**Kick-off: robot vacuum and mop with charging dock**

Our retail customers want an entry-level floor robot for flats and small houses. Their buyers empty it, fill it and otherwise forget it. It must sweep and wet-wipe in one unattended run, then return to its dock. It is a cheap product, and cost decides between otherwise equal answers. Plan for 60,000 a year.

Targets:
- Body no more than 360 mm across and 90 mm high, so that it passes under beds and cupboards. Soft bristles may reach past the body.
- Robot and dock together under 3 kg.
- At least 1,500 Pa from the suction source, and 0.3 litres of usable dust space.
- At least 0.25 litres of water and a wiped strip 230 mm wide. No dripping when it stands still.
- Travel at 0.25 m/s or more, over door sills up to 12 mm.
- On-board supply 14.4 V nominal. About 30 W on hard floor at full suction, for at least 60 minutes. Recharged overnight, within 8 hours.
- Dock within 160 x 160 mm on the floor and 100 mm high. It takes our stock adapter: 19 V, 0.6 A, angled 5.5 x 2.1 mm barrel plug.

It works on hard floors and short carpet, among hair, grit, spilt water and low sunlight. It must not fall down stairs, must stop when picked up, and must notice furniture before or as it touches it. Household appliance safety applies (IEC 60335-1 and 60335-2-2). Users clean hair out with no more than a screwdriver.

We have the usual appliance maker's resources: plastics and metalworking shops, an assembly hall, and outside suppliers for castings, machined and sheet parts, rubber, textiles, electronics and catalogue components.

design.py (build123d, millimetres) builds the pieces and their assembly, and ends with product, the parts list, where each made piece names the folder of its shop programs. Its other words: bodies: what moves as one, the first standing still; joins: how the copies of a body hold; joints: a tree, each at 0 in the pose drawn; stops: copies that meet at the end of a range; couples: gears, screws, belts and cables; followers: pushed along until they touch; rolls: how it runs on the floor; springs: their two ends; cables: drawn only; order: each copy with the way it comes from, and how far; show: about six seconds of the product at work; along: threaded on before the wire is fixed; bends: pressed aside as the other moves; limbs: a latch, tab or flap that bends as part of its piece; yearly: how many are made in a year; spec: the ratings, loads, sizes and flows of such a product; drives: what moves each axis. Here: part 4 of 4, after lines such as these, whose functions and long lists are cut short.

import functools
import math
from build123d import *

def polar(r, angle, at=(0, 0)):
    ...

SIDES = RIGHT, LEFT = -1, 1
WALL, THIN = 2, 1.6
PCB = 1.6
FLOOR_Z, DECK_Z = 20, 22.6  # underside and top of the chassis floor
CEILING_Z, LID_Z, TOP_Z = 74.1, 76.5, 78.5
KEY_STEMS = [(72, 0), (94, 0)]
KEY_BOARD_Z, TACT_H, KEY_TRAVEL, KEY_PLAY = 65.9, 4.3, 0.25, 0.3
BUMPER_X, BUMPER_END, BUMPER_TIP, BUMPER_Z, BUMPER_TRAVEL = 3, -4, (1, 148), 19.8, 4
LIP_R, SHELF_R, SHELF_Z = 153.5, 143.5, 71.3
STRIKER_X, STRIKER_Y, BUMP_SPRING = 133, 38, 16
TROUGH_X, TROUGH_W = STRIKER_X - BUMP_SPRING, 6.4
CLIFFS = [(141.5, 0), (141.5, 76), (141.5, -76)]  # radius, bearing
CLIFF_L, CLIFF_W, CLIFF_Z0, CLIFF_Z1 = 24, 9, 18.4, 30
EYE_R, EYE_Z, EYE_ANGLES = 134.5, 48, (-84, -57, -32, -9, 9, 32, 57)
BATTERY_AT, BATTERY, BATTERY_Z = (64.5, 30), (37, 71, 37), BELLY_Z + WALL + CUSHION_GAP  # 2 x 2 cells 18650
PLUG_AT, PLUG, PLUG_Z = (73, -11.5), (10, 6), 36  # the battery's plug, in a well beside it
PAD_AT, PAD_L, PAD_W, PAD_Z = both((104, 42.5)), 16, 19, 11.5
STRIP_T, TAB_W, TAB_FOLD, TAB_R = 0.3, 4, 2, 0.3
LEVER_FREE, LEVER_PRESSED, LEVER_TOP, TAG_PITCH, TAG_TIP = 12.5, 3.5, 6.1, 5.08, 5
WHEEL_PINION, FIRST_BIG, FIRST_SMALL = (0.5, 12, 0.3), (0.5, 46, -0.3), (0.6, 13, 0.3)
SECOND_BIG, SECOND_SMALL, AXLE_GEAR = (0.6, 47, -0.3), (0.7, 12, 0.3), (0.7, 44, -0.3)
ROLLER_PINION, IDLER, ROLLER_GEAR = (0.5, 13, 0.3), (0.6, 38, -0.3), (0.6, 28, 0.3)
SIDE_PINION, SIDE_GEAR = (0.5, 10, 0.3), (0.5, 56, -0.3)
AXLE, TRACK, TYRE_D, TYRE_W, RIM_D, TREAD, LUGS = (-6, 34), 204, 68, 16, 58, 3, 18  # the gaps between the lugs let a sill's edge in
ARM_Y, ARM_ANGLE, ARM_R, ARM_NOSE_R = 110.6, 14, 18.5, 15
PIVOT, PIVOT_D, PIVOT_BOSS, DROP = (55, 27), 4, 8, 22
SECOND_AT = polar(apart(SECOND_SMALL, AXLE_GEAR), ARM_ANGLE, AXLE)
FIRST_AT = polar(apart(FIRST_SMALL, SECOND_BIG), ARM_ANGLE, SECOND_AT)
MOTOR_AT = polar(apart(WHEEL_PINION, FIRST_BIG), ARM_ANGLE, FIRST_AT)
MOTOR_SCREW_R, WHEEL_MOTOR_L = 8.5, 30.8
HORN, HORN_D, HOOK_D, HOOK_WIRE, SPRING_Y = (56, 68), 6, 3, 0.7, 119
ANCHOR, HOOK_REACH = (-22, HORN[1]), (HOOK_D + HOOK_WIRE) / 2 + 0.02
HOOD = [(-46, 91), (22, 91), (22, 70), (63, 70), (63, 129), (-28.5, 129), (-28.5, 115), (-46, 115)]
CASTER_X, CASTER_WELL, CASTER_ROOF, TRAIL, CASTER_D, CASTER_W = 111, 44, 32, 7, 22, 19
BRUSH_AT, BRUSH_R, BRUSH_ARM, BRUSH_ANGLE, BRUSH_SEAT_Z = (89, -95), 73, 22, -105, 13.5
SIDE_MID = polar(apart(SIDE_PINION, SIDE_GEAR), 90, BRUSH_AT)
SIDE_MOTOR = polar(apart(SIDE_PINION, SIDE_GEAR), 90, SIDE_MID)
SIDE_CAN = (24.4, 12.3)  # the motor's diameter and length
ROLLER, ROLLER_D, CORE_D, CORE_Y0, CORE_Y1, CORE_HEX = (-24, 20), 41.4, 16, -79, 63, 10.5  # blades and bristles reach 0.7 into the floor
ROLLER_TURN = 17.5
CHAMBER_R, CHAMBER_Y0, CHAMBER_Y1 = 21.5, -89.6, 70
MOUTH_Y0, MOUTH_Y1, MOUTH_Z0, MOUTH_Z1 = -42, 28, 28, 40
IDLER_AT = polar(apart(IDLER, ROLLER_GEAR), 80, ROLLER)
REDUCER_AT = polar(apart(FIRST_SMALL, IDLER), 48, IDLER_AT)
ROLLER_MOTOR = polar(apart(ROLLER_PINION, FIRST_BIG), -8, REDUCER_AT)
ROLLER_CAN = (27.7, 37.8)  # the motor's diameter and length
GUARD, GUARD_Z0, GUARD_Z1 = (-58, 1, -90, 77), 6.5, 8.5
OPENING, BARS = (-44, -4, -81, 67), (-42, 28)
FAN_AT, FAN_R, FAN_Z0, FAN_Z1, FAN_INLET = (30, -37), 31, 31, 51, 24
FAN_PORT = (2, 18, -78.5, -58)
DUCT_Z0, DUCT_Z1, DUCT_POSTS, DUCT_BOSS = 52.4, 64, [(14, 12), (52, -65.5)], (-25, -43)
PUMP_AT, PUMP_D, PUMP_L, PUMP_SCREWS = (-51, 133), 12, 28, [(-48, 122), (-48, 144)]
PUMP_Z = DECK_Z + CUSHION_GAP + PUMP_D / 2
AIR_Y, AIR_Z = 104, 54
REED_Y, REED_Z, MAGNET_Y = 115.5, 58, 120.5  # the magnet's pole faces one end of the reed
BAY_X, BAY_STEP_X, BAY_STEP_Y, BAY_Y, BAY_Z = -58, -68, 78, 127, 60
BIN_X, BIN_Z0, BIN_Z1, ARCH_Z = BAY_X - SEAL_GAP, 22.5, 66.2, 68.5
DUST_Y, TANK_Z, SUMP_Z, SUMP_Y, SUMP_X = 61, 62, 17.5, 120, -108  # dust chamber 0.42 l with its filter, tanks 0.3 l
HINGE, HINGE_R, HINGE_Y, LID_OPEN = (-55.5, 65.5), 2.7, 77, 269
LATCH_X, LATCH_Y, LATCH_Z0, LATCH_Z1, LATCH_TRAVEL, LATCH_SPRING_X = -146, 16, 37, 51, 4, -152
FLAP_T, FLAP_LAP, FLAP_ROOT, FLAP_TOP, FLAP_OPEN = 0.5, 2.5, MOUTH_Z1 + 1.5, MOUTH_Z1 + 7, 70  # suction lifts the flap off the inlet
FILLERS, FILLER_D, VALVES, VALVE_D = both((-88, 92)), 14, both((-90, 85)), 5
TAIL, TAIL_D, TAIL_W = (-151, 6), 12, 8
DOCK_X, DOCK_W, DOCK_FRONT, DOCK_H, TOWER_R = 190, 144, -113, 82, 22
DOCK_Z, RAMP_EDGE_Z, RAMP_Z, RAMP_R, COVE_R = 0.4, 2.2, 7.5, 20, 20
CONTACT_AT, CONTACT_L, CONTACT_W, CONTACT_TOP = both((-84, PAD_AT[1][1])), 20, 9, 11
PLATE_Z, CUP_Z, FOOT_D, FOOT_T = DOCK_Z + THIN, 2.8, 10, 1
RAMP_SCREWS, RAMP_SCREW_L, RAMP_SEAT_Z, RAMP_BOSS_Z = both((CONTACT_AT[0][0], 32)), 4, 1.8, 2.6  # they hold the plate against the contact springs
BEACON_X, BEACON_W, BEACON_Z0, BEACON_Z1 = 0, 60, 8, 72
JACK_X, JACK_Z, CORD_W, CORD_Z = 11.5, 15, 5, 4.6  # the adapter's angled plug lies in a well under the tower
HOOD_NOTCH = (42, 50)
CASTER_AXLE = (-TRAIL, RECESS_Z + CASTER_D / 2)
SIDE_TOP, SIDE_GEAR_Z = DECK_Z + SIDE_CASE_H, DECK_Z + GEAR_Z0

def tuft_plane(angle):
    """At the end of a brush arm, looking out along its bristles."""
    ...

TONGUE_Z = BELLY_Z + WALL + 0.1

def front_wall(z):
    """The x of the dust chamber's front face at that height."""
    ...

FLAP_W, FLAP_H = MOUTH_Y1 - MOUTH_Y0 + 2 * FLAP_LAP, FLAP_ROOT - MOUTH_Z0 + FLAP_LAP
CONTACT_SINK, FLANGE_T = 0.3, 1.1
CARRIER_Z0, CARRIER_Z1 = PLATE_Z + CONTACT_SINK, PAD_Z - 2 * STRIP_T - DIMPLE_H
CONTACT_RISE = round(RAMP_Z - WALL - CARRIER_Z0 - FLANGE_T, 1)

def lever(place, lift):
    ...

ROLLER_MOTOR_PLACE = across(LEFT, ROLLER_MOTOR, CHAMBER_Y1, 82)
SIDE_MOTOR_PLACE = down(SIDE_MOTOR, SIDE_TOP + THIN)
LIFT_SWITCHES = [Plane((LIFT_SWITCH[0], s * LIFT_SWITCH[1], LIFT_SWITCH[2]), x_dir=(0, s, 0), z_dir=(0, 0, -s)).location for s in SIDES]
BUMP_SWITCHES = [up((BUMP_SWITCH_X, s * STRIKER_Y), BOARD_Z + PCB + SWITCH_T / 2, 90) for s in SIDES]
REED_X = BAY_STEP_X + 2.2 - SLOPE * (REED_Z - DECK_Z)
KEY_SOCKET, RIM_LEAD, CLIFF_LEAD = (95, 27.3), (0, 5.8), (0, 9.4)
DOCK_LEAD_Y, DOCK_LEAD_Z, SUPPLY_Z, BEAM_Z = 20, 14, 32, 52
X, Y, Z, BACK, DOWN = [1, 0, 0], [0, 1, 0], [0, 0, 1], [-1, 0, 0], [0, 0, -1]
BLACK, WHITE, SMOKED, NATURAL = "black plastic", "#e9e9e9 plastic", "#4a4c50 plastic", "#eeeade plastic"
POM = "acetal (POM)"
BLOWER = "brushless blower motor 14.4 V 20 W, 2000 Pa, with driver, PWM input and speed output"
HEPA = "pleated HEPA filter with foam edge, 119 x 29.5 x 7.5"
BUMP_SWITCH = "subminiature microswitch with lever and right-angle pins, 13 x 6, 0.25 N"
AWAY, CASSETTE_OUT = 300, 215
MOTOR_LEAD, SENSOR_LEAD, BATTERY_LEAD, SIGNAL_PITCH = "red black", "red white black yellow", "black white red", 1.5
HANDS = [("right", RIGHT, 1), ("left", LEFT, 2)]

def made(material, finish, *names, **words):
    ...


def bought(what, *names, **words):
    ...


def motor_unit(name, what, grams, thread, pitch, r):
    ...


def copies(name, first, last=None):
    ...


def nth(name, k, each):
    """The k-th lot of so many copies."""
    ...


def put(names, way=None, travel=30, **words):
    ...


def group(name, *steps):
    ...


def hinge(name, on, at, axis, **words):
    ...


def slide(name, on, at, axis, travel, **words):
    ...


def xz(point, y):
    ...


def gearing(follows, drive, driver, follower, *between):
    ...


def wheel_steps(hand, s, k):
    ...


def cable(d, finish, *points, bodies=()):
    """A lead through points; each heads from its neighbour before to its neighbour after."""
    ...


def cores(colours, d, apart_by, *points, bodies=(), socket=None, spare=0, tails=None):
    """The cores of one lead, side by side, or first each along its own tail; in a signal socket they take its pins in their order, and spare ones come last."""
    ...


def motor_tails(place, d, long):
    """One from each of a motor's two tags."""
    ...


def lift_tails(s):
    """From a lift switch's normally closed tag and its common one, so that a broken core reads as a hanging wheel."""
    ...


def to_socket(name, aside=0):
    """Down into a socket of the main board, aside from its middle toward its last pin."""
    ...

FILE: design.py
def wheel_lead(hand, s):
    """Six cores in a sleeve, with a loop over the motor that pays out as the arm drops."""
    loop = [(*polar(LOOP_R, a, LOOP_AT), LOOP_Z) for a in range(-60, 181, 48)]
    way = [(ENCODER_PLUG[0], 75.5, ENCODER_PLUG[1]), (ENCODER_PLUG[0] + 2.5, 75.3, 62.5), *loop, (NOTCH_MID - 4, 76.5, LOOP_Z), (NOTCH_MID + 2, 69, 68), (57, 65, 70)]
    return cable(2.8, "black", *[(x, s * y, z) for x, y, z in way], *to_socket(f"{hand} wheel"), bodies=[f"{hand} arm"] * 2)


def rim_lead(k, *way):
    angle = EYE_ANGLES[k - 1]
    start = polar(RIM_LEAD[1], angle + 90, polar(EYE_R, angle))
    return cores(SENSOR_LEAD, 0.9, polar(1.1, angle), (*start, EYE_Z + PCB), (*start, EYE_Z + 7), *way, socket=f"eye {k}")


def cliff_lead(k, *way):
    r, angle = CLIFFS[k - 1]
    start = polar(CLIFF_LEAD[1], angle - 90, polar(r, angle))
    return cores(SENSOR_LEAD, 0.9, polar(1.1, angle), (*start, CLIFF_Z1 + PCB), (*start, CLIFF_Z1 + 6), *way, socket=f"cliff {k}")


def past_wheel(s, z, x):
    return [(*polar(141, s * 72), z), (*polar(144, s * 64), z), (*polar(138, s * 57), z + 6), (x, s * 90, 66), (x, s * 66, 69), (x, s * 44, 69)]


def on_dock(x, y, z):
    return DOCK_X + x, y, z


DOCK_COPIES = ["Dock body-1", "Dock window-1", "Dock cap-1", "Dock plate-1", "Beacon board-1", "Supply socket-1", "Socket nut-1", *copies("Dock screw", 1, 4), *copies("Dock foot", 1, 4),
               *copies("Ramp screw", 1, 2), *copies("Contact spring", 1, 2)]
ENCODER_PLUG = polar(8.7, ARM_ANGLE + 90, MOTOR_AT)
NOTCH_MID = sum(HOOD_NOTCH) / 2
LOOP_AT, LOOP_R, LOOP_Z = (48.5, 85), 10, 66.5  # slack of a wheel's lead

product = {
    "name": "Robot vacuum and mop with charging dock",
    "yearly": 60000,
    "pieces": {
        **made("PC-ABS V0", BLACK, "Chassis", "Bottom cover"),
        **made("PC-ABS", WHITE, "Top shell", "Faceplate"),
        **made("ABS", BLACK, "Bumper strip", "Right wheel housing", "Left wheel housing", "Wheel hub", "Roller housing", "Roller core", "Roller guard",
               "Air duct", "Pump clamp", "Filter frame", "Mop plate", "Contact carrier", "Cliff holder"),
        **made("ABS", BLACK, "Duct lid", set=True),
        **made("ABS", BLACK, "Dock plate"),  # its baffles absorb infrared
        **made("ABS", WHITE, "Bumper", "Dock body"),
        **made("ABS", WHITE, "Dock cap", set=True),
        **made("ABS", "#55575a plastic", "Trim ring"),
        **made(POM, "#b4b6b8 plastic", "Latch"),
        **made("ABS", "chrome", "Start key", "Home key"),
        **made("ABS", SMOKED, "Bin", "Bin lid"),
        **made("ABS", SMOKED, "Tank base", set=True),
        **made("PC", "#141416 plastic", "Bumper window", "Dock window", "Cliff lens"),  # dark, and clear to infrared
        **made(POM, NATURAL, "First gear", "Second gear", "Axle gear", "Idler gear", "Roller gear", "Side middle gear", "Side output gear"),
        **made(POM, BLACK, "Roller plug", "Bearing cap", "Rear roller", "Caster roller"),
        **made("PA6", BLACK, "Right arm", "Left arm", "Right arm cover", "Left arm cover", "Side gear case", "Side gear lid", "Roller gear case", "Roller gear lid", "Caster fork", "Brush hub"),
        **made("TPE", "black rubber", "Tyre"),
        **made("silicone", "grey rubber", "Fill plug"),
        **made("rubber NR", "dark grey rubber", "Roller blade", "Short lip", "Long lip", "Dock foot"),
        **made("rubber EPDM", "dark grey rubber", "Inlet flap"),
        **made("foam", "black rubber", "Fan gasket", "Inlet seal", "Outlet seal", "Frame seal", "Lid gasket", "Cushion"),  # soft closed cells, 10 kPa at a third of squeeze, self-adhesive
        **made("foam", "black rubber", "Foam filter"),  # open cells
        **made("felt", "grey felt", "Felt washer"),
        **made("fabric", "#6db4f5 fabric", "Mop pad"),
        **made("brass C360", "brass", "Wheel pinion", "Roller pinion", "Side pinion"),
        **made("brass C260", "nickel", "Charging pad", "Dock contact", set=True),
        **made("cold-heading steel C10C", "zinc steel", "Caster stem"),
        **made("stainless steel 304", "stainless steel", "Bumper spring", "Latch spring", "Contact spring"),
        **made("spring steel", "steel", "Wheel spring"),
        **made("FR4", "green", "Main board", "Key board", "Rim sensor board", "Cliff board", "Beacon board"),
        **bought(f"TAPPING 1.7x{RAMP_SCREW_L}", "Ramp screw", finish="blackened steel"),
        **bought("TAPPING 1.7x10", "Switch screw"),
        **bought("TAPPING 2.2x6", "Strip screw", "Key board screw", "Board screw", "Sensor screw", finish="blackened steel"),
        **bought("TAPPING 2.2x8", "Arm screw", "Brush screw", "Roller drive screw", finish="blackened steel"),
        **bought("TAPPING 2.6x8", "Shell screw", "Cover screw", "Housing screw", "Duct screw", "Pump screw", "Dock screw", finish="blackened steel"),
        **bought("TAPPING 2.6x10", "Wheel screw", "Blower screw"),
        **bought("TAPPING 2.6x18", "Side drive screw"),
        **bought("ISO7045 M2x4", "Motor screw"),  # with a locking patch on the thread
        **bought("ISO7045 M2.5x4", "Roller motor screw"),  # with a locking patch on the thread
        **bought("ISO2338 2x12", "Gear pin", "Side gear pin"),
        **bought("ISO2338 3x18", "Roller pin"),
        **bought("ISO2338 4x60", "Pivot pin"),
        **bought("grooved pin 2 x 10, ISO 8745", "Hinge pin", material="steel", finish="zinc steel", grams=0.25),
        **bought("grooved pin 2 x 14, ISO 8745", "Rear roller pin", material="steel", finish="zinc steel", grams=0.35),
        **bought("grooved pin 3 x 30, ISO 8745", "Caster axle", material="steel", finish="zinc steel", grams=1.7),
        **bought("ORING 3x0.8", "Caster ring"),  # a snap ring; it seals nothing
        **bought("MAGNET 8x2", "Bin magnet", "Lid magnet"),
        **bought("BEARING 688", "Inner ring", "Outer ring"),
        **bought("BEARING 683", "Cap inner ring", "Cap outer ring"),
        **bought("JACK 5.5x2.1", "Supply socket"),
        **bought("ISO4035 M8x1", "Socket nut"),
        **motor_unit("Wheel motor", "brushed DC motor 370, 12 V, 4800 rpm, 2.6 mN m, stall 18 mN m at 0.9 A", 52, 2, 0.4, MOTOR_SCREW_R),
        **motor_unit("Side motor", "brushed DC motor 300, 12 V, 5600 rpm, 1 mN m, stall 4 mN m at 0.25 A", 22, 2, 0.4, MOTOR_SCREW_R),
        **motor_unit("Roller motor", "brushed DC motor, 28 mm can, 12 V, 9500 rpm, 8 mN m, limited to 2 A", 75, 2.5, 0.45, 8),
        **bought("two-channel Hall encoder board for a 370 motor, 3.3 V", "Encoder", material="FR4", finish="green plastic", grams=2),
        **bought("plastic-bonded ring magnet 11 x 2 x 2.4, 14 poles", "Encoder magnet", material="ferrite", finish=BLACK, grams=1),
        **bought(BLOWER, "Blower", material="PBT-GF30", finish=NATURAL, grams=95),
        **bought(BLOWER, "Impeller", material="PBT-GF30", finish=NATURAL, grams=25),
        **bought("lithium-ion battery pack 4S1P 14.4 V 2600 mAh with protection and thermistor", "Battery", material="PVC", finish="blue plastic", grams=204),
        **bought("miniature diaphragm air pump 12 V 0.6 W", "Pump", material="steel", finish="zinc steel", grams=14),
        **bought("subminiature microswitch with lever, 13 x 6, 3 A", "Microswitch", material="pbt", finish=BLACK, grams=0.5),
        **bought("subminiature microswitch with lever, 13 x 6, 3 A", "Switch lever", material="stainless steel 301", finish="stainless steel", grams=0.1),
        **bought(BUMP_SWITCH, "Bump switch", material="pbt", finish=BLACK, grams=0.5),
        **bought(BUMP_SWITCH, "Bump lever", material="stainless steel 301", finish="stainless steel", grams=0.1),
        **bought("hook and loop tape 16 x 110, the hook side self-adhesive", "Hook tape", "Loop tape", material="fabric", finish="white fabric", grams=0.5),
        **bought("polyester binding tape 10 wide", "Mop hem", material="fabric", finish="#6db4f5 fabric", grams=1.5),
        **bought("tactile switch 6 x 6 x 4.3, 1.6 N", "Key switch", "Key plunger", material="PA6", finish=BLACK, grams=0.1),
        **bought("nylon bristle tuft 2.4 x 57", "Bristle tuft", material="PA6", finish=BLACK, grams=0.4, flexible=True),
        **bought("nylon bristle strip 142 x 12.6", "Bristle strip", material="PA6", finish="dark grey plastic", grams=5),
        **bought(HEPA, "Pleated filter", material="card", finish="white plastic", grams=7),
        **bought(HEPA, "Filter edge", material="foam", finish="black rubber", grams=0.3),
        **bought("rubber mounting grommet 7.4 x 5", "Grommet", material="rubber", finish="black rubber", grams=0.2),
        **bought("brass spacer 3.5 x 2.7 x 4.5", "Grommet sleeve", material="brass", finish="brass", grams=0.15),
        **bought("three-way plug with snap-in panel socket, 3 mm pitch, 8 A", "Battery plug", material="PA6", finish=BLACK, grams=2),
        **bought("reed switch in a moulded case 14 x 3.5 x 3, normally open", "Reed switch", material="PA6", finish=BLACK, grams=0.3),
        **bought("silicone tube coupling with sealing lip, 2 mm bore", "Air coupling", material="silicone", finish="grey rubber", grams=0.3),
        **bought("silicone duckbill check valve for a 5 mm hole, opens at 2 kPa", "Drip valve", "Air valve", material="silicone", finish="grey rubber", grams=0.1),
    },
    "bodies": {
        "chassis": ["Chassis-1"],
        "bumper": ["Bumper-1", "Bumper window-1", "Bumper strip-1", *copies("Strip screw", 1, 8)],
        **{f"{hand} {name}": members for hand, _, k in HANDS for name, members in {
            "arm": [f"{hand.title()} arm-1", f"{hand.title()} arm cover-1", f"Wheel motor-{k}", f"Encoder-{k}", f"Outer ring-{k}",
                    *nth("Arm screw", k, 3), *nth("Motor screw", k, 2), *nth("Gear pin", k, 2)],
            "wheel": [f"Axle gear-{k}", f"Wheel hub-{k}", f"Tyre-{k}", f"Wheel screw-{k}", f"Inner ring-{k}"],
            "second gear": [f"Second gear-{k}"], "first gear": [f"First gear-{k}"],
            "rotor": [f"Wheel motor shaft-{k}", f"Wheel pinion-{k}", f"Encoder magnet-{k}"],
            "lift lever": [f"Switch lever-{k}"], "bump lever": [f"Bump lever-{k}"], "contact": [f"Contact carrier-{k}", f"Dock contact-{k}"]}.items()},
        "caster": ["Caster fork-1", "Caster stem-1", "Caster ring-1", "Caster axle-1"],
        "caster roller": ["Caster roller-1"],
        "side brush": ["Side output gear-1", "Brush hub-1", "Brush screw-1", "Felt washer-1", *copies("Bristle tuft", 1, 3)],
        "side middle gear": ["Side middle gear-1"],
        "side rotor": ["Side motor shaft-1", "Side pinion-1"],
        "roller": ["Roller core-1", "Roller gear-1", "Roller pin-1", "Inner ring-3", "Cap inner ring-1", *copies("Roller plug", 1, 2), *copies("Roller blade", 1, 2), *copies("Bristle strip", 1, 2)],
        "idler": ["Idler gear-1"], "reducer": ["First gear-3"],
        "roller rotor": ["Roller motor shaft-1", "Roller pinion-1"],
        "fan": ["Impeller-1"],
        "start key": ["Start key-1"], "home key": ["Home key-1"], "start plunger": ["Key plunger-1"], "home plunger": ["Key plunger-2"],
        "cassette": ["Bin-1", "Tank base-1", "Filter frame-1", "Foam filter-1", "Pleated filter-1", "Filter edge-1", "Inlet seal-1", "Outlet seal-1", "Frame seal-1", "Air valve-1", "Bin magnet-1",
                     "Inlet flap-1", *copies("Lid magnet", 1, 2), "Mop hem-1", *copies("Hook tape", 1, 3), *copies("Loop tape", 1, 3),
                     "Mop plate-1", "Mop pad-1", "Rear roller pin-1", "Latch spring-1", *copies("Hinge pin", 1, 2), *copies("Drip valve", 1, 2), *copies("Fill plug", 1, 2)],
        "bin lid": ["Bin lid-1", "Lid gasket-1", *copies("Lid magnet", 3, 4)], "latch": ["Latch-1"], "rear roller": ["Rear roller-1"],
        "dock": DOCK_COPIES,
    },
    "joins": [
        ["Faceplate-1", "Top shell-1", "glue"], ["Trim ring-1", "Top shell-1", "glue"], ["Bumper window-1", "Bumper-1", "glue"],
        *[join for hand, _, k in HANDS for arm, hood in [(f"{hand.title()} arm-1", f"{hand.title()} wheel housing-1")] for join in (
            [f"Charging pad-{k}", "Chassis-1", "stake"], [f"Dock contact-{k}", f"Contact carrier-{k}", "stake"],
            [f"Key switch-{k}", "Key board-1", "solder"], [f"Bump switch-{k}", "Main board-1", "solder"], [f"Lid magnet-{k}", "Bin-1", "glue"], [f"Lid magnet-{k + 2}", "Bin lid-1", "glue"],
            [f"Pivot pin-{k}", hood, "press"], [f"Outer ring-{k}", arm, "press"],
            [f"Inner ring-{k}", f"Axle gear-{k}", "press"], *[[pin, arm, "press"] for pin in nth("Gear pin", k, 2)],
            [f"Wheel pinion-{k}", f"Wheel motor shaft-{k}", "press"], [f"Encoder magnet-{k}", f"Wheel motor shaft-{k}", "press"], [f"Encoder-{k}", f"Wheel motor-{k}", "solder"],
            [f"Tyre-{k}", f"Wheel hub-{k}", "overmould"], [f"Gear pin-{k + 4}", "Roller gear case-1", "press"],
            [f"Roller plug-{k}", "Roller core-1", "press"], [f"Roller blade-{k}", "Roller core-1", "glue"],
            [f"Bristle strip-{k}", "Roller core-1", "glue"], [f"Short lip-{k}", "Roller guard-1", "glue"], [f"Hinge pin-{k}", "Bin-1", "press"], [f"Drip valve-{k}", "Tank base-1", "press"],
            [f"Fill plug-{k}", "Bin-1", "press"], [f"Cushion-{k}", "Bottom cover-1", "glue"])],
        *[join for k in (1, 2, 3) for join in (
            [f"Cliff holder-{k}", "Chassis-1", "glue"], [f"Cliff lens-{k}", f"Cliff holder-{k}", "glue"], [f"Cliff board-{k}", f"Cliff holder-{k}", "glue"], [f"Bristle tuft-{k}", "Brush hub-1", "glue"],
            [f"Hook tape-{k}", "Mop plate-1", "glue"], [f"Loop tape-{k}", "Mop pad-1", "sew"])],  # the pad peels off between hook and loop for washing
        ["Caster stem-1", "Caster fork-1", "press"], ["Caster axle-1", "Caster fork-1", "press"],
        ["Side gear pin-1", "Side gear case-1", "press"], ["Side pinion-1", "Side motor shaft-1", "press"], ["Roller pinion-1", "Roller motor shaft-1", "press"],
        ["Outer ring-3", "Roller gear case-1", "press"], ["Inner ring-3", "Roller gear-1", "press"], ["Roller pin-1", "Roller plug-1", "press"],
        ["Cap inner ring-1", "Roller pin-1", "press"], ["Cap outer ring-1", "Bearing cap-1", "press"], ["Roller guard-1", "Roller housing-1", "snap"], ["Long lip-1", "Roller guard-1", "glue"],
        ["Duct lid-1", "Air duct-1", "weld"], ["Tank base-1", "Bin-1", "weld"], ["Dock cap-1", "Dock body-1", "weld"],  # ultrasonic; the first of each pair is moulded with an energy director
        ["Fan gasket-1", "Blower-1", "glue"], ["Air coupling-1", "Chassis-1", "press"], ["Cushion-3", "Chassis-1", "glue"], ["Reed switch-1", "Chassis-1", "glue"], ["Battery plug-1", "Chassis-1", "snap"],
        ["Inlet seal-1", "Bin-1", "glue"], ["Outlet seal-1", "Bin-1", "glue"], ["Air valve-1", "Bin-1", "press"], ["Bin magnet-1", "Bin-1", "glue"],
        ["Lid gasket-1", "Bin lid-1", "glue"], ["Frame seal-1", "Filter frame-1", "glue"],
        ["Inlet flap-1", "Bin-1", "glue"], ["Filter frame-1", "Bin-1", "snap"], ["Foam filter-1", "Filter frame-1", "rests"], ["Filter edge-1", "Filter frame-1", "press"],
        ["Mop plate-1", "Tank base-1", "snap"], ["Rear roller pin-1", "Mop plate-1", "press"],
        ["Mop hem-1", "Mop pad-1", "sew"],
        ["Dock window-1", "Dock body-1", "glue"], *[[foot, "Dock plate-1", "glue"] for foot in copies("Dock foot", 1, 4)],
    ],
    "joints": [
        *[joint for hand, s, k in HANDS for arm in [f"{hand} arm"] for joint in (
            hinge(arm, "chassis", xz(PIVOT, s * ARM_Y), [0, -1, 0], range=[0, DROP], lifted=True),
            *[hinge(f"{hand} {name}", arm, xz(at, s * ARM_Y), Y) for name, at in (("wheel", AXLE), ("second gear", SECOND_AT), ("first gear", FIRST_AT), ("rotor", MOTOR_AT))],
            hinge(f"{hand} lift lever", "chassis", lever(LIFT_SWITCHES[k - 1], 0).position, [0, 0, -s], range=[LEVER_PRESSED - LEVER_FREE - 1, 0]),
            hinge(f"{hand} bump lever", "chassis", lever(BUMP_SWITCHES[k - 1], 0).position, Z, range=[-1, LEVER_FREE - LEVER_PRESSED]))],
        hinge("caster", "chassis", (CASTER_X, 0, CASTER_ROOF), Z),  # it also pulls out downward, past its O-ring
        hinge("caster roller", "caster", (CASTER_X - TRAIL, 0, CASTER_AXLE[1]), Y),
        *[hinge(name, "chassis", (*at, SIDE_GEAR_Z), Z) for name, at in (("side brush", BRUSH_AT), ("side middle gear", SIDE_MID), ("side rotor", SIDE_MOTOR))],
        *[hinge(name, "chassis", xz(at, CHAMBER_Y1), Y) for name, at in (("roller", ROLLER), ("idler", IDLER_AT), ("reducer", REDUCER_AT), ("roller rotor", ROLLER_MOTOR))],
        hinge("fan", "chassis", (*FAN_AT, FAN_Z0), Z),
        slide("bumper", "chassis", (STRIKER_X, 0, SHELF_Z), BACK, [0, BUMPER_TRAVEL]),  # a glancing knock also yaws it in its slots
        *[joint for k, name, at in zip((1, 2), ("start", "home"), KEY_STEMS) for joint in (
            slide(f"{name} key", "chassis", (*at, CEILING_Z), DOWN, [-KEY_PLAY, KEY_TRAVEL]),
            slide(f"{name} plunger", "chassis", (*at, CEILING_Z), DOWN, [0, KEY_TRAVEL], holds_by=[f"Key switch-{k}", f"Key plunger-{k}"]))],
        slide("cassette", "chassis", (BIN_X, 0, BIN_Z0), BACK, [0, CASSETTE_OUT], comes_out=True, after={"latch": LATCH_TRAVEL}),
        slide("latch", "cassette", (LATCH_X, 0, LATCH_Z1), DOWN, [0, LATCH_TRAVEL]),
        hinge("bin lid", "cassette", xz(HINGE, 0), Y, range=[0, LID_OPEN], after={"latch": LATCH_TRAVEL, "cassette": CASSETTE_OUT}, holds_by="hand", lifted=True),  # its magnets hold it shut; open, it swings freely
        hinge("rear roller", "cassette", xz(TAIL, 0), Y),
        slide("dock", "chassis", (DOCK_X, 0, RAMP_Z), X, [0, AWAY], loose=True),  # no joint: the robot only stands on the dock, and backs off it
        *[slide(f"{hand} contact", "dock", on_dock(*CONTACT_AT[k - 1], CARRIER_Z0), Z, [-CONTACT_SINK, CONTACT_RISE], after={"dock": AWAY}) for hand, _, k in HANDS],
    ],
    "stops": [
        *[{"joint": f"{hand} arm", "at": at, "between": [f"{hand.title()} arm-1", other]} for hand, _, _ in HANDS for at, other in ((0, f"{hand.title()} wheel housing-1"), (DROP, "Chassis-1"))],
        *[{"joint": "bumper", "at": at, "between": ["Bumper-1", "Top shell-1"]} for at in (0, BUMPER_TRAVEL)],
        {"joint": "latch", "at": 0, "between": ["Latch-1", "Bin-1"]}, {"joint": "latch", "at": LATCH_TRAVEL, "between": ["Latch-1", "Tank base-1"]},
        {"joint": "bin lid", "at": LID_OPEN, "between": ["Bin lid-1", "Inlet seal-1"]},
        *[{"joint": f"{hand} contact", "at": at, "between": [f"Contact carrier-{k}", other]} for hand, _, k in HANDS for at, other in ((-CONTACT_SINK, "Dock plate-1"), (CONTACT_RISE, "Dock body-1"))],
    ],
    "couples": [
        *[couple for hand, _, k in HANDS for couple in (
            gearing(f"{hand} second gear", f"{hand} wheel", AXLE_GEAR, SECOND_SMALL, f"Second gear-{k}", f"Axle gear-{k}"),
            gearing(f"{hand} first gear", f"{hand} second gear", SECOND_BIG, FIRST_SMALL, f"First gear-{k}", f"Second gear-{k}"),
            gearing(f"{hand} rotor", f"{hand} first gear", FIRST_BIG, WHEEL_PINION, f"Wheel pinion-{k}", f"First gear-{k}"))],
        gearing("side middle gear", "side brush", SIDE_GEAR, SIDE_PINION, "Side middle gear-1", "Side output gear-1"),
        gearing("side rotor", "side middle gear", SIDE_GEAR, SIDE_PINION, "Side pinion-1", "Side middle gear-1"),
        gearing("idler", "roller", ROLLER_GEAR, IDLER, "Idler gear-1", "Roller gear-1"),
        gearing("reducer", "idler", IDLER, FIRST_SMALL, "First gear-3", "Idler gear-1"),
        gearing("roller rotor", "reducer", FIRST_BIG, ROLLER_PINION, "Roller pinion-1", "First gear-3"),
    ],
    "followers": [
        *[{"joint": f"{hand} lift lever", "between": [f"Switch lever-{k}", f"{hand.title()} arm-1"], "toward": 1} for hand, _, k in HANDS],
        *[{"joint": f"{hand} bump lever", "between": [f"Bump lever-{k}", "Bumper-1"], "toward": 1} for hand, _, k in HANDS],
        *[{"joint": f"{name} plunger", "between": [f"Key plunger-{k}", f"{name.title()} key-1"], "toward": -1} for k, name in ((1, "start"), (2, "home"))],
    ],
    "limbs": [{"name": "inlet flap", "of": "Inlet flap-1", "box": [[-FLAP_W, -FLAP_H - 1, -1], [FLAP_W, 0, 1]], "at": [front_wall(FLAP_ROOT) - FLAP_T / 2, 0, FLAP_ROOT], "axis": Y, "range": [0, FLAP_OPEN]}],
    "bends": [[tuft, "Dock body-1"] for tuft in copies("Bristle tuft", 1, 3)],

    "springs": [
        *[{"copy": f"Wheel spring-{k}", "from": ["chassis", [ANCHOR[0] - HOOK_REACH, s * SPRING_Y, HORN[1]]],
           "to": [f"{hand} arm", [HORN[0] + HOOK_REACH, s * SPRING_Y, HORN[1]]]} for hand, s, k in HANDS],
        *[{"copy": f"Bumper spring-{k}", "from": ["chassis", [TROUGH_X, s * STRIKER_Y, DECK_Z + 3]], "to": ["bumper", [STRIKER_X, s * STRIKER_Y, DECK_Z + 3]]} for _, s, k in HANDS],
        {"copy": "Latch spring-1", "from": ["cassette", [LATCH_SPRING_X, 0, BIN_Z0]], "to": ["latch", [LATCH_SPRING_X, 0, LATCH_Z0]]},
        *[{"copy": f"Contact spring-{k}", "from": ["dock", on_dock(*CONTACT_AT[k - 1], PLATE_Z)], "to": [f"{hand} contact", on_dock(*CONTACT_AT[k - 1], CARRIER_Z1 - 1.2)]} for hand, _, k in HANDS],
    ],
    # Ratings: the motor's torque times the gearing (wheels 50.8, side brush 31.4, roller 7.6), less a tenth for each mesh.
    "drives": [
        *[{"joint": f"{hand} wheel", "by": [f"Wheel motor-{k}", f"Wheel motor shaft-{k}"], "rated": 0.095, "peak": 0.5, "speed": 480} for hand, _, k in HANDS],
        {"joint": "side brush", "by": ["Side motor-1", "Side motor shaft-1"], "rated": 0.025, "peak": 0.08, "speed": 840},
        {"joint": "roller", "by": ["Roller motor-1", "Roller motor shaft-1"], "rated": 0.044, "peak": 0.13, "speed": 6300},
        {"joint": "fan", "by": ["Blower-1", "Impeller-1"], "rated": 0.008, "peak": 0.016, "speed": 96000},
    ],
    "rolls": {"along": X, "wheels": [["right wheel", "Tyre-1"], ["left wheel", "Tyre-2"], ["caster roller", "Caster roller-1"], ["rear roller", "Rear roller-1"]]},
    # Rails: battery 14.4 V, 2.1 A at full suction and 5.8 A for a moment if all stalls, through its plug, a slow 5 A fuse and a main switch transistor,
    # which the start key turns on and the controller holds; 3.3 V, 0.5 A, from a step-down converter that battery or dock feeds;
    # dock 19 V, 0.6 A, through the pads to a charger chip that works without the controller: 0.5 A to 16.8 V, a trickle into a flat pack, 0 to 50 C.
    # Wheel motors: a DRV8870 bridge each, 1 A, with encoder and lift switch on the wheel's eight-way socket. Roller: a DRV8870, 2 A.
    # Side brush (0.3 A) and pump (0.1 A): a low-side switch and a socket each; the pump's also takes the cassette's reed switch.
    # Blower (1.4 A): its own driver, on a four-way socket.
    # Rim and cliff sensors: a four-core lead and a socket each (steady 3.3 V, pulsed 3.3 V, ground, signal). Bump switches and homing receivers: on the main board. Keys: a four-core lead on a five-way socket.
    # Stop: a key, a hanging wheel, a cliff or a missing cassette makes the controller drop every drive, and its watchdog opens the main switch; the product has no other stop button.
    "cables": [
        *[wheel_lead(hand, s) for hand, s, _ in HANDS],
        *[core for hand, s, _ in HANDS
          for core in cores("green black", 0.9, (1, 0), (26.5, s * 91, 66),
                            (34, s * 83, 69), (NOTCH_MID, s * 76, 70), (NOTCH_MID + 2, s * 68, 71), (58, s * 63, 72), *to_socket(f"{hand} wheel", 6), tails=lift_tails(s))],
        *cores(BATTERY_LEAD, 1.6, (3, 0), (PLUG_AT[0], BATTERY_AT[1] - BATTERY[1] / 2, 16), (PLUG_AT[0], PLUG_AT[1] + 1.5, 17.5), (*PLUG_AT, PLUG_Z - 12)),
        *cores(BATTERY_LEAD, 1.6, (2.6, 0), (*PLUG_AT, PLUG_Z + 10), (70, -13, 51.5), (62, -17, 55), (55, -15, 61), (53, -7, 63), (53, 4, 63), to_socket("battery")[1]),  # its plug lies flat
        *cores(MOTOR_LEAD, 1.5, (0, -2.5), (10, 26, 62), (30, 21, 68), (43, 20, 69), *to_socket("roller"), tails=motor_tails(ROLLER_MOTOR_PLACE, *ROLLER_CAN)),
        *cores(MOTOR_LEAD, 1.1, (2, 0), (96, -71, 55), (97, -71, 65), *to_socket("side brush"), tails=motor_tails(SIDE_MOTOR_PLACE, *SIDE_CAN)),
        *cores("red black blue yellow", 1.2, (0, 1.4), (FAN_AT[0] + FAN_R, FAN_AT[1], 42), (65, -38, 47), (66, -41, 60), (68, -43, 68), *to_socket("fan")),
        *cores(MOTOR_LEAD, 1.1, (0.8, 0.8), (PUMP_AT[0] - 10, PUMP_AT[1], PUMP_Z + PUMP_D / 2),
               (-60, 133, 50), (-54, 118, 66), (-50, 80, 68), (-25, 52, 68), (25, 46, 68), (43, 33, 69), *to_socket("pump", -2)),
        *cores("blue black", 0.9, (0, 2, 0.8), (REED_X + 3, REED_Y - 5, REED_Z), (-57, 108, 62), (-53, 82, 70), (-25, 55, 70), (25, 49, 70), (43, 38, 70), *to_socket("pump", 2)),
        cable(3, "white", (PUMP_AT[0] + PUMP_L / 2, PUMP_AT[1], PUMP_Z), (-31, 133, 35), (-36, 131, 49), (-48, 121, 54), (-53, 108, AIR_Z), (BAY_STEP_X + 6, AIR_Y, AIR_Z)),  # air tube
        *[cable(1.4, "red" if s > 0 else "black", (x - PAD_L / 2 + 1, y, PAD_Z + WALL + STRIP_T), (x - 5, y, 22), (x - 5, y * 0.8, 34), (x - 4, y * 0.2 - 10, 46),
                (120, s - 12, 51), (128.5, s - 12.5, 53), (130, s - 13, 59), (127, s - 13, 68), (120, s - 14, 70 + s), *to_socket("pads", -s))
          for s, (x, y) in zip(SIDES, PAD_AT)],
        *cliff_lead(1, (140, 0, 43), (138, 8, 47), (134, 10.5, 55), (130, 12, 66), (121, 14, 69)),
        *cliff_lead(2, *past_wheel(LEFT, 54, 90.5)), *cliff_lead(3, (*polar(141, -77), 45), *past_wheel(RIGHT, 54, 90.5)),
        *rim_lead(1, *past_wheel(RIGHT, 57, 81)), *rim_lead(2, (84, -102, 63), (100, -80, 68), (101, -44, 69)), *rim_lead(3, (116, -66, 66), (110, -58, 69)),
        *rim_lead(4, (132, -17, 65), (127, -18, 68)), *rim_lead(5, (132, 25, 64), (127, 20, 68)),
        *rim_lead(6, (106, 75, 65), (103, 64, 69), (100, 44, 69)), *rim_lead(7, (73, 110, 62), (81, 90, 66), (81, 66, 68), (81, 44, 68)),
        *cores("white yellow green black", 0.9, (-SIGNAL_PITCH, 0, 0.9), (*KEY_SOCKET, KEY_BOARD_Z + PCB + 1.4), (95, 36, 70), (95, 50, 71.6), (95, 80, 71.6), (91, 102, 71.6), (82, 110, 71.6),
               (73, 102, 71.6), (74, 86, 71.6), (88, 74, 71.6), (96, 66, 70), socket="keys", spare=1),  # a loop of 170 mm lets the shell lift off
        *cores(MOTOR_LEAD, 1.3, (0, -3), on_dock(JACK_X, 0, JACK_Z + 13), on_dock(JACK_X - 3, 0, SUPPLY_Z + 1), on_dock(BEACON_X + PCB, 0, SUPPLY_Z), bodies=["dock"] * 3),
        *[cable(1.2, "red" if y > 0 else "black", on_dock(x + 5, y, CARRIER_Z1 - 1.8), on_dock(x + 5.5, y, 4), on_dock(x + 14, y, 3.4), on_dock(-42, y, 3.6),
                on_dock(-20, y * 0.8, 8), on_dock(-8, y * 0.5, 13), on_dock(BEACON_X, math.copysign(DOCK_LEAD_Y, y), DOCK_LEAD_Z), bodies=[f"{hand} contact"] + ["dock"] * 6)
          for (hand, _, _), (x, y) in zip(HANDS, CONTACT_AT)],
    ],
    "order": [
        put("Chassis-1"),
        put("Battery plug-1", DOWN), put("Reed switch-1", X, 10), put("Cushion-3", Z),
        put(copies("Charging pad", 1, 2), DOWN),  # their lead is soldered on from above, and stays in the chassis
        put(copies("Cliff holder", 1, 3), Z, 60), put(copies("Cliff lens", 1, 3), DOWN), put(copies("Cliff board", 1, 3), Z, 60),
        *[step for hand in HANDS for step in wheel_steps(*hand)],
        group("roller", put("Roller core-1"), *[put(name, xz(polar(1, ROLLER_TURN + 90 * k), 0)) for k, name in enumerate(("Bristle strip-1", "Roller blade-2", "Bristle strip-2", "Roller blade-1"))],
              put("Roller plug-1", [0, -1, 0]), put("Roller plug-2", Y),
              put("Roller pin-1", [0, -1, 0]), put(["Cap inner ring-1", "Cap outer ring-1"], [0, -1, 0]), put("Bearing cap-1", [0, -1, 0])),
        group("roller module", put("Roller housing-1"), put("@roller", DOWN, 45), put("Roller gear case-1", Y), put(copies("Roller drive screw", 1, 2), Y), put(["Inner ring-3", "Outer ring-3"], Y),
              put(["Roller motor-1", "Roller motor shaft-1"], [0, -1, 0], 140), put(copies("Roller motor screw", 1, 2), Y), put("Roller pinion-1", Y), put(copies("Gear pin", 5, 6), Y),
              put("First gear-3", Y), put("Roller gear-1", Y), put("Idler gear-1", Y), put("Roller gear lid-1", Y), put(copies("Roller drive screw", 3, 5), Y)),
        put("@roller module", Z, 80), put(copies("Housing screw", 7, 10), Z, 60),
        group("side motor", put("Side gear lid-1"), put(["Side motor-1", "Side motor shaft-1"], Z), put(copies("Motor screw", 5, 6), DOWN), put("Side pinion-1", DOWN)),
        group("side drive", put("Side gear case-1"), put("Side gear pin-1", Z), put("Side output gear-1", Z), put("Side middle gear-1", Z), put("@side motor", Z)),
        put("@side drive", Z, 70), put(copies("Side drive screw", 1, 3), Z, 60),
        group("caster", put("Caster fork-1"), put("Caster stem-1", Z), put("Caster ring-1", Z), put("Caster roller-1", DOWN), put("Caster axle-1", Y, 40)),
        group("blower", put(["Blower-1", "Impeller-1"]), put(copies("Grommet", 1, 3), DOWN, 10), put(copies("Grommet sleeve", 1, 3), Z, 25), put("Fan gasket-1", Z)),
        put("@blower", Z, 60), put(copies("Blower screw", 1, 3), Z, 60),
        group("duct", put("Air duct-1"), put("Duct lid-1", Z)), put("@duct", Z), put(copies("Duct screw", 1, 3), Z),
        put("Pump-1", Z, 60), put("Pump clamp-1", Z, 60), put(copies("Pump screw", 1, 2), Z, 60), put("Air coupling-1", Z),
        put(copies("Rim sensor board", 1, 7), Z), put(copies("Sensor screw", 1, 7), Z), put(copies("Bumper spring", 1, 2), path=[[5, 0, 0], [0, 0, 60]]),
        group("main board", put("Main board-1"), *[put([f"Bump switch-{k}", f"Bump lever-{k}"], Z) for k in (1, 2)]),
        put("@main board", Z), put(copies("Board screw", 1, 4), Z),
        group("bumper", put("Bumper-1"), put("Bumper window-1", X, 170)), put("@bumper", Z, 65),
        group("tank base", put("Tank base-1"), put(copies("Drip valve", 1, 2), Z), put("Latch spring-1", Z)),
        group("filter", put("Filter frame-1"), put("Foam filter-1", Z), put(["Pleated filter-1", "Filter edge-1"], Z), put("Frame seal-1", X)),
        group("lid", put("Bin lid-1"), put(["Lid gasket-1", *copies("Lid magnet", 3, 4)], DOWN)),
        group("cassette", put("Bin-1"), put("Latch-1", DOWN, 55), put("@tank base", DOWN), put([*copies("Fill plug", 1, 2), *copies("Lid magnet", 1, 2)], Z),
              put("Inlet flap-1", path=[[-10, 0, 0], [0, 0, 45]]), put("@filter", Z), put(["Inlet seal-1", "Outlet seal-1", "Air valve-1", "Bin magnet-1"], X), put("@lid", Z), put("Hinge pin-1", [0, -1, 0]), put("Hinge pin-2", Y)),
        put("@cassette", BACK, CASSETTE_OUT),
        group("key board", put("Key board-1"), put(["Key switch-1", "Key plunger-1"], Z), put(["Key switch-2", "Key plunger-2"], Z)),
        group("top", put("Top shell-1"), put("Start key-1", DOWN, 65), put("Home key-1", DOWN, 65), put("@key board", DOWN, 65), put(copies("Key board screw", 1, 2), DOWN, 65)),
        put("@top", Z, 65), put(copies("Shell screw", 1, 4), DOWN, 70),  # the key lead is plugged in while the shell is still raised
        put("Bumper strip-1", DOWN), put(copies("Strip screw", 1, 8), DOWN), put("Battery-1", DOWN, 55),
        group("cover", put("Bottom cover-1"), put(copies("Cushion", 1, 2), Z)),
        put("@cover", DOWN), put(copies("Cover screw", 1, 6), DOWN), put("@caster", DOWN, 45),
        group("side brush", put("Brush hub-1"), *[put(f"Bristle tuft-{k + 1}", list(tuft_plane(BRUSH_ANGLE + 120 * k).z_dir), 10) for k in range(3)]),
        put("Felt washer-1", DOWN), put("@side brush", DOWN), put("Brush screw-1", DOWN),
        group("guard", put("Roller guard-1"), put([*copies("Short lip", 1, 2), "Long lip-1"], Z)),
        put("@guard", turn={"at": [GUARD[1], 0, TONGUE_Z], "axis": Y, "angle": -20}, path=[[-4, 0, -1.5], [0, 0, -30]]),
        put("Trim ring-1", Z), put("Faceplate-1", Z),
        group("pad", put("Mop pad-1"), put("Mop hem-1", in_place="wound"), *[put([f"Loop tape-{k}", f"Hook tape-{k}"], Z) for k in (1, 2, 3)]),
        group("mop", put("Mop plate-1"), put("Rear roller-1", Z), put("Rear roller pin-1", Y, 60), put("@pad", DOWN)), put("@mop", DOWN),
        *[group(f"contact {k}", put(f"Contact carrier-{k}"), put(f"Dock contact-{k}", Z)) for k in (1, 2)],
        group("dock plate", put("Dock plate-1"), put("Supply socket-1", DOWN), put("Socket nut-1", Z), put("Beacon board-1", Z),
              put(copies("Contact spring", 1, 2), Z), put("@contact 1", Z), put("@contact 2", Z), put(copies("Dock foot", 1, 4), DOWN)),
        group("dock", put("Dock body-1"), put("@dock plate", DOWN, 80), put(copies("Dock screw", 1, 4), DOWN), put(copies("Ramp screw", 1, 2), DOWN),
              put("Dock window-1", Z, 60), put("Dock cap-1", Z)),
        put("@dock", X, 120),
    ],
    "show": [
        {"move": {"roll": -AWAY, "dock": AWAY, "fan": 1440, "inlet flap": FLAP_OPEN}, "seconds": 1.5},
        {"move": {"roll": -AWAY / 2, "dock": AWAY / 2, "side brush": 1080, "roller": 2160, "fan": 4320, "right contact": CONTACT_RISE, "left contact": CONTACT_RISE}, "seconds": 2, "steady": True},
        {"move": {"bumper": BUMPER_TRAVEL}, "seconds": 0.3}, {"move": {"bumper": 0, "inlet flap": 0, "latch": LATCH_TRAVEL}, "seconds": 0.3},
        {"move": {"cassette": CASSETTE_OUT}, "seconds": 0.9}, {"move": {"bin lid": 140}, "seconds": 0.8},
    ],
    "spec": {"grams": 2650, "size": [None, None, DOCK_H], "volts": 14.4, "watts": 30,
             "flows": [{"of": "air", "in": [OPENING[0] + 1, 0, MOUTH_Z0 + 4], "out": [HOOD[0][0] + 2, FAN_PORT[2] + 6, DUCT_Z0 + 6], "open": {"inlet flap": FLAP_OPEN}, "bore": 6},
                       {"of": "water", "in": [*FILLERS[1], TANK_Z - 6], "out": [*VALVES[0], SUMP_Z - 1]}]},
}
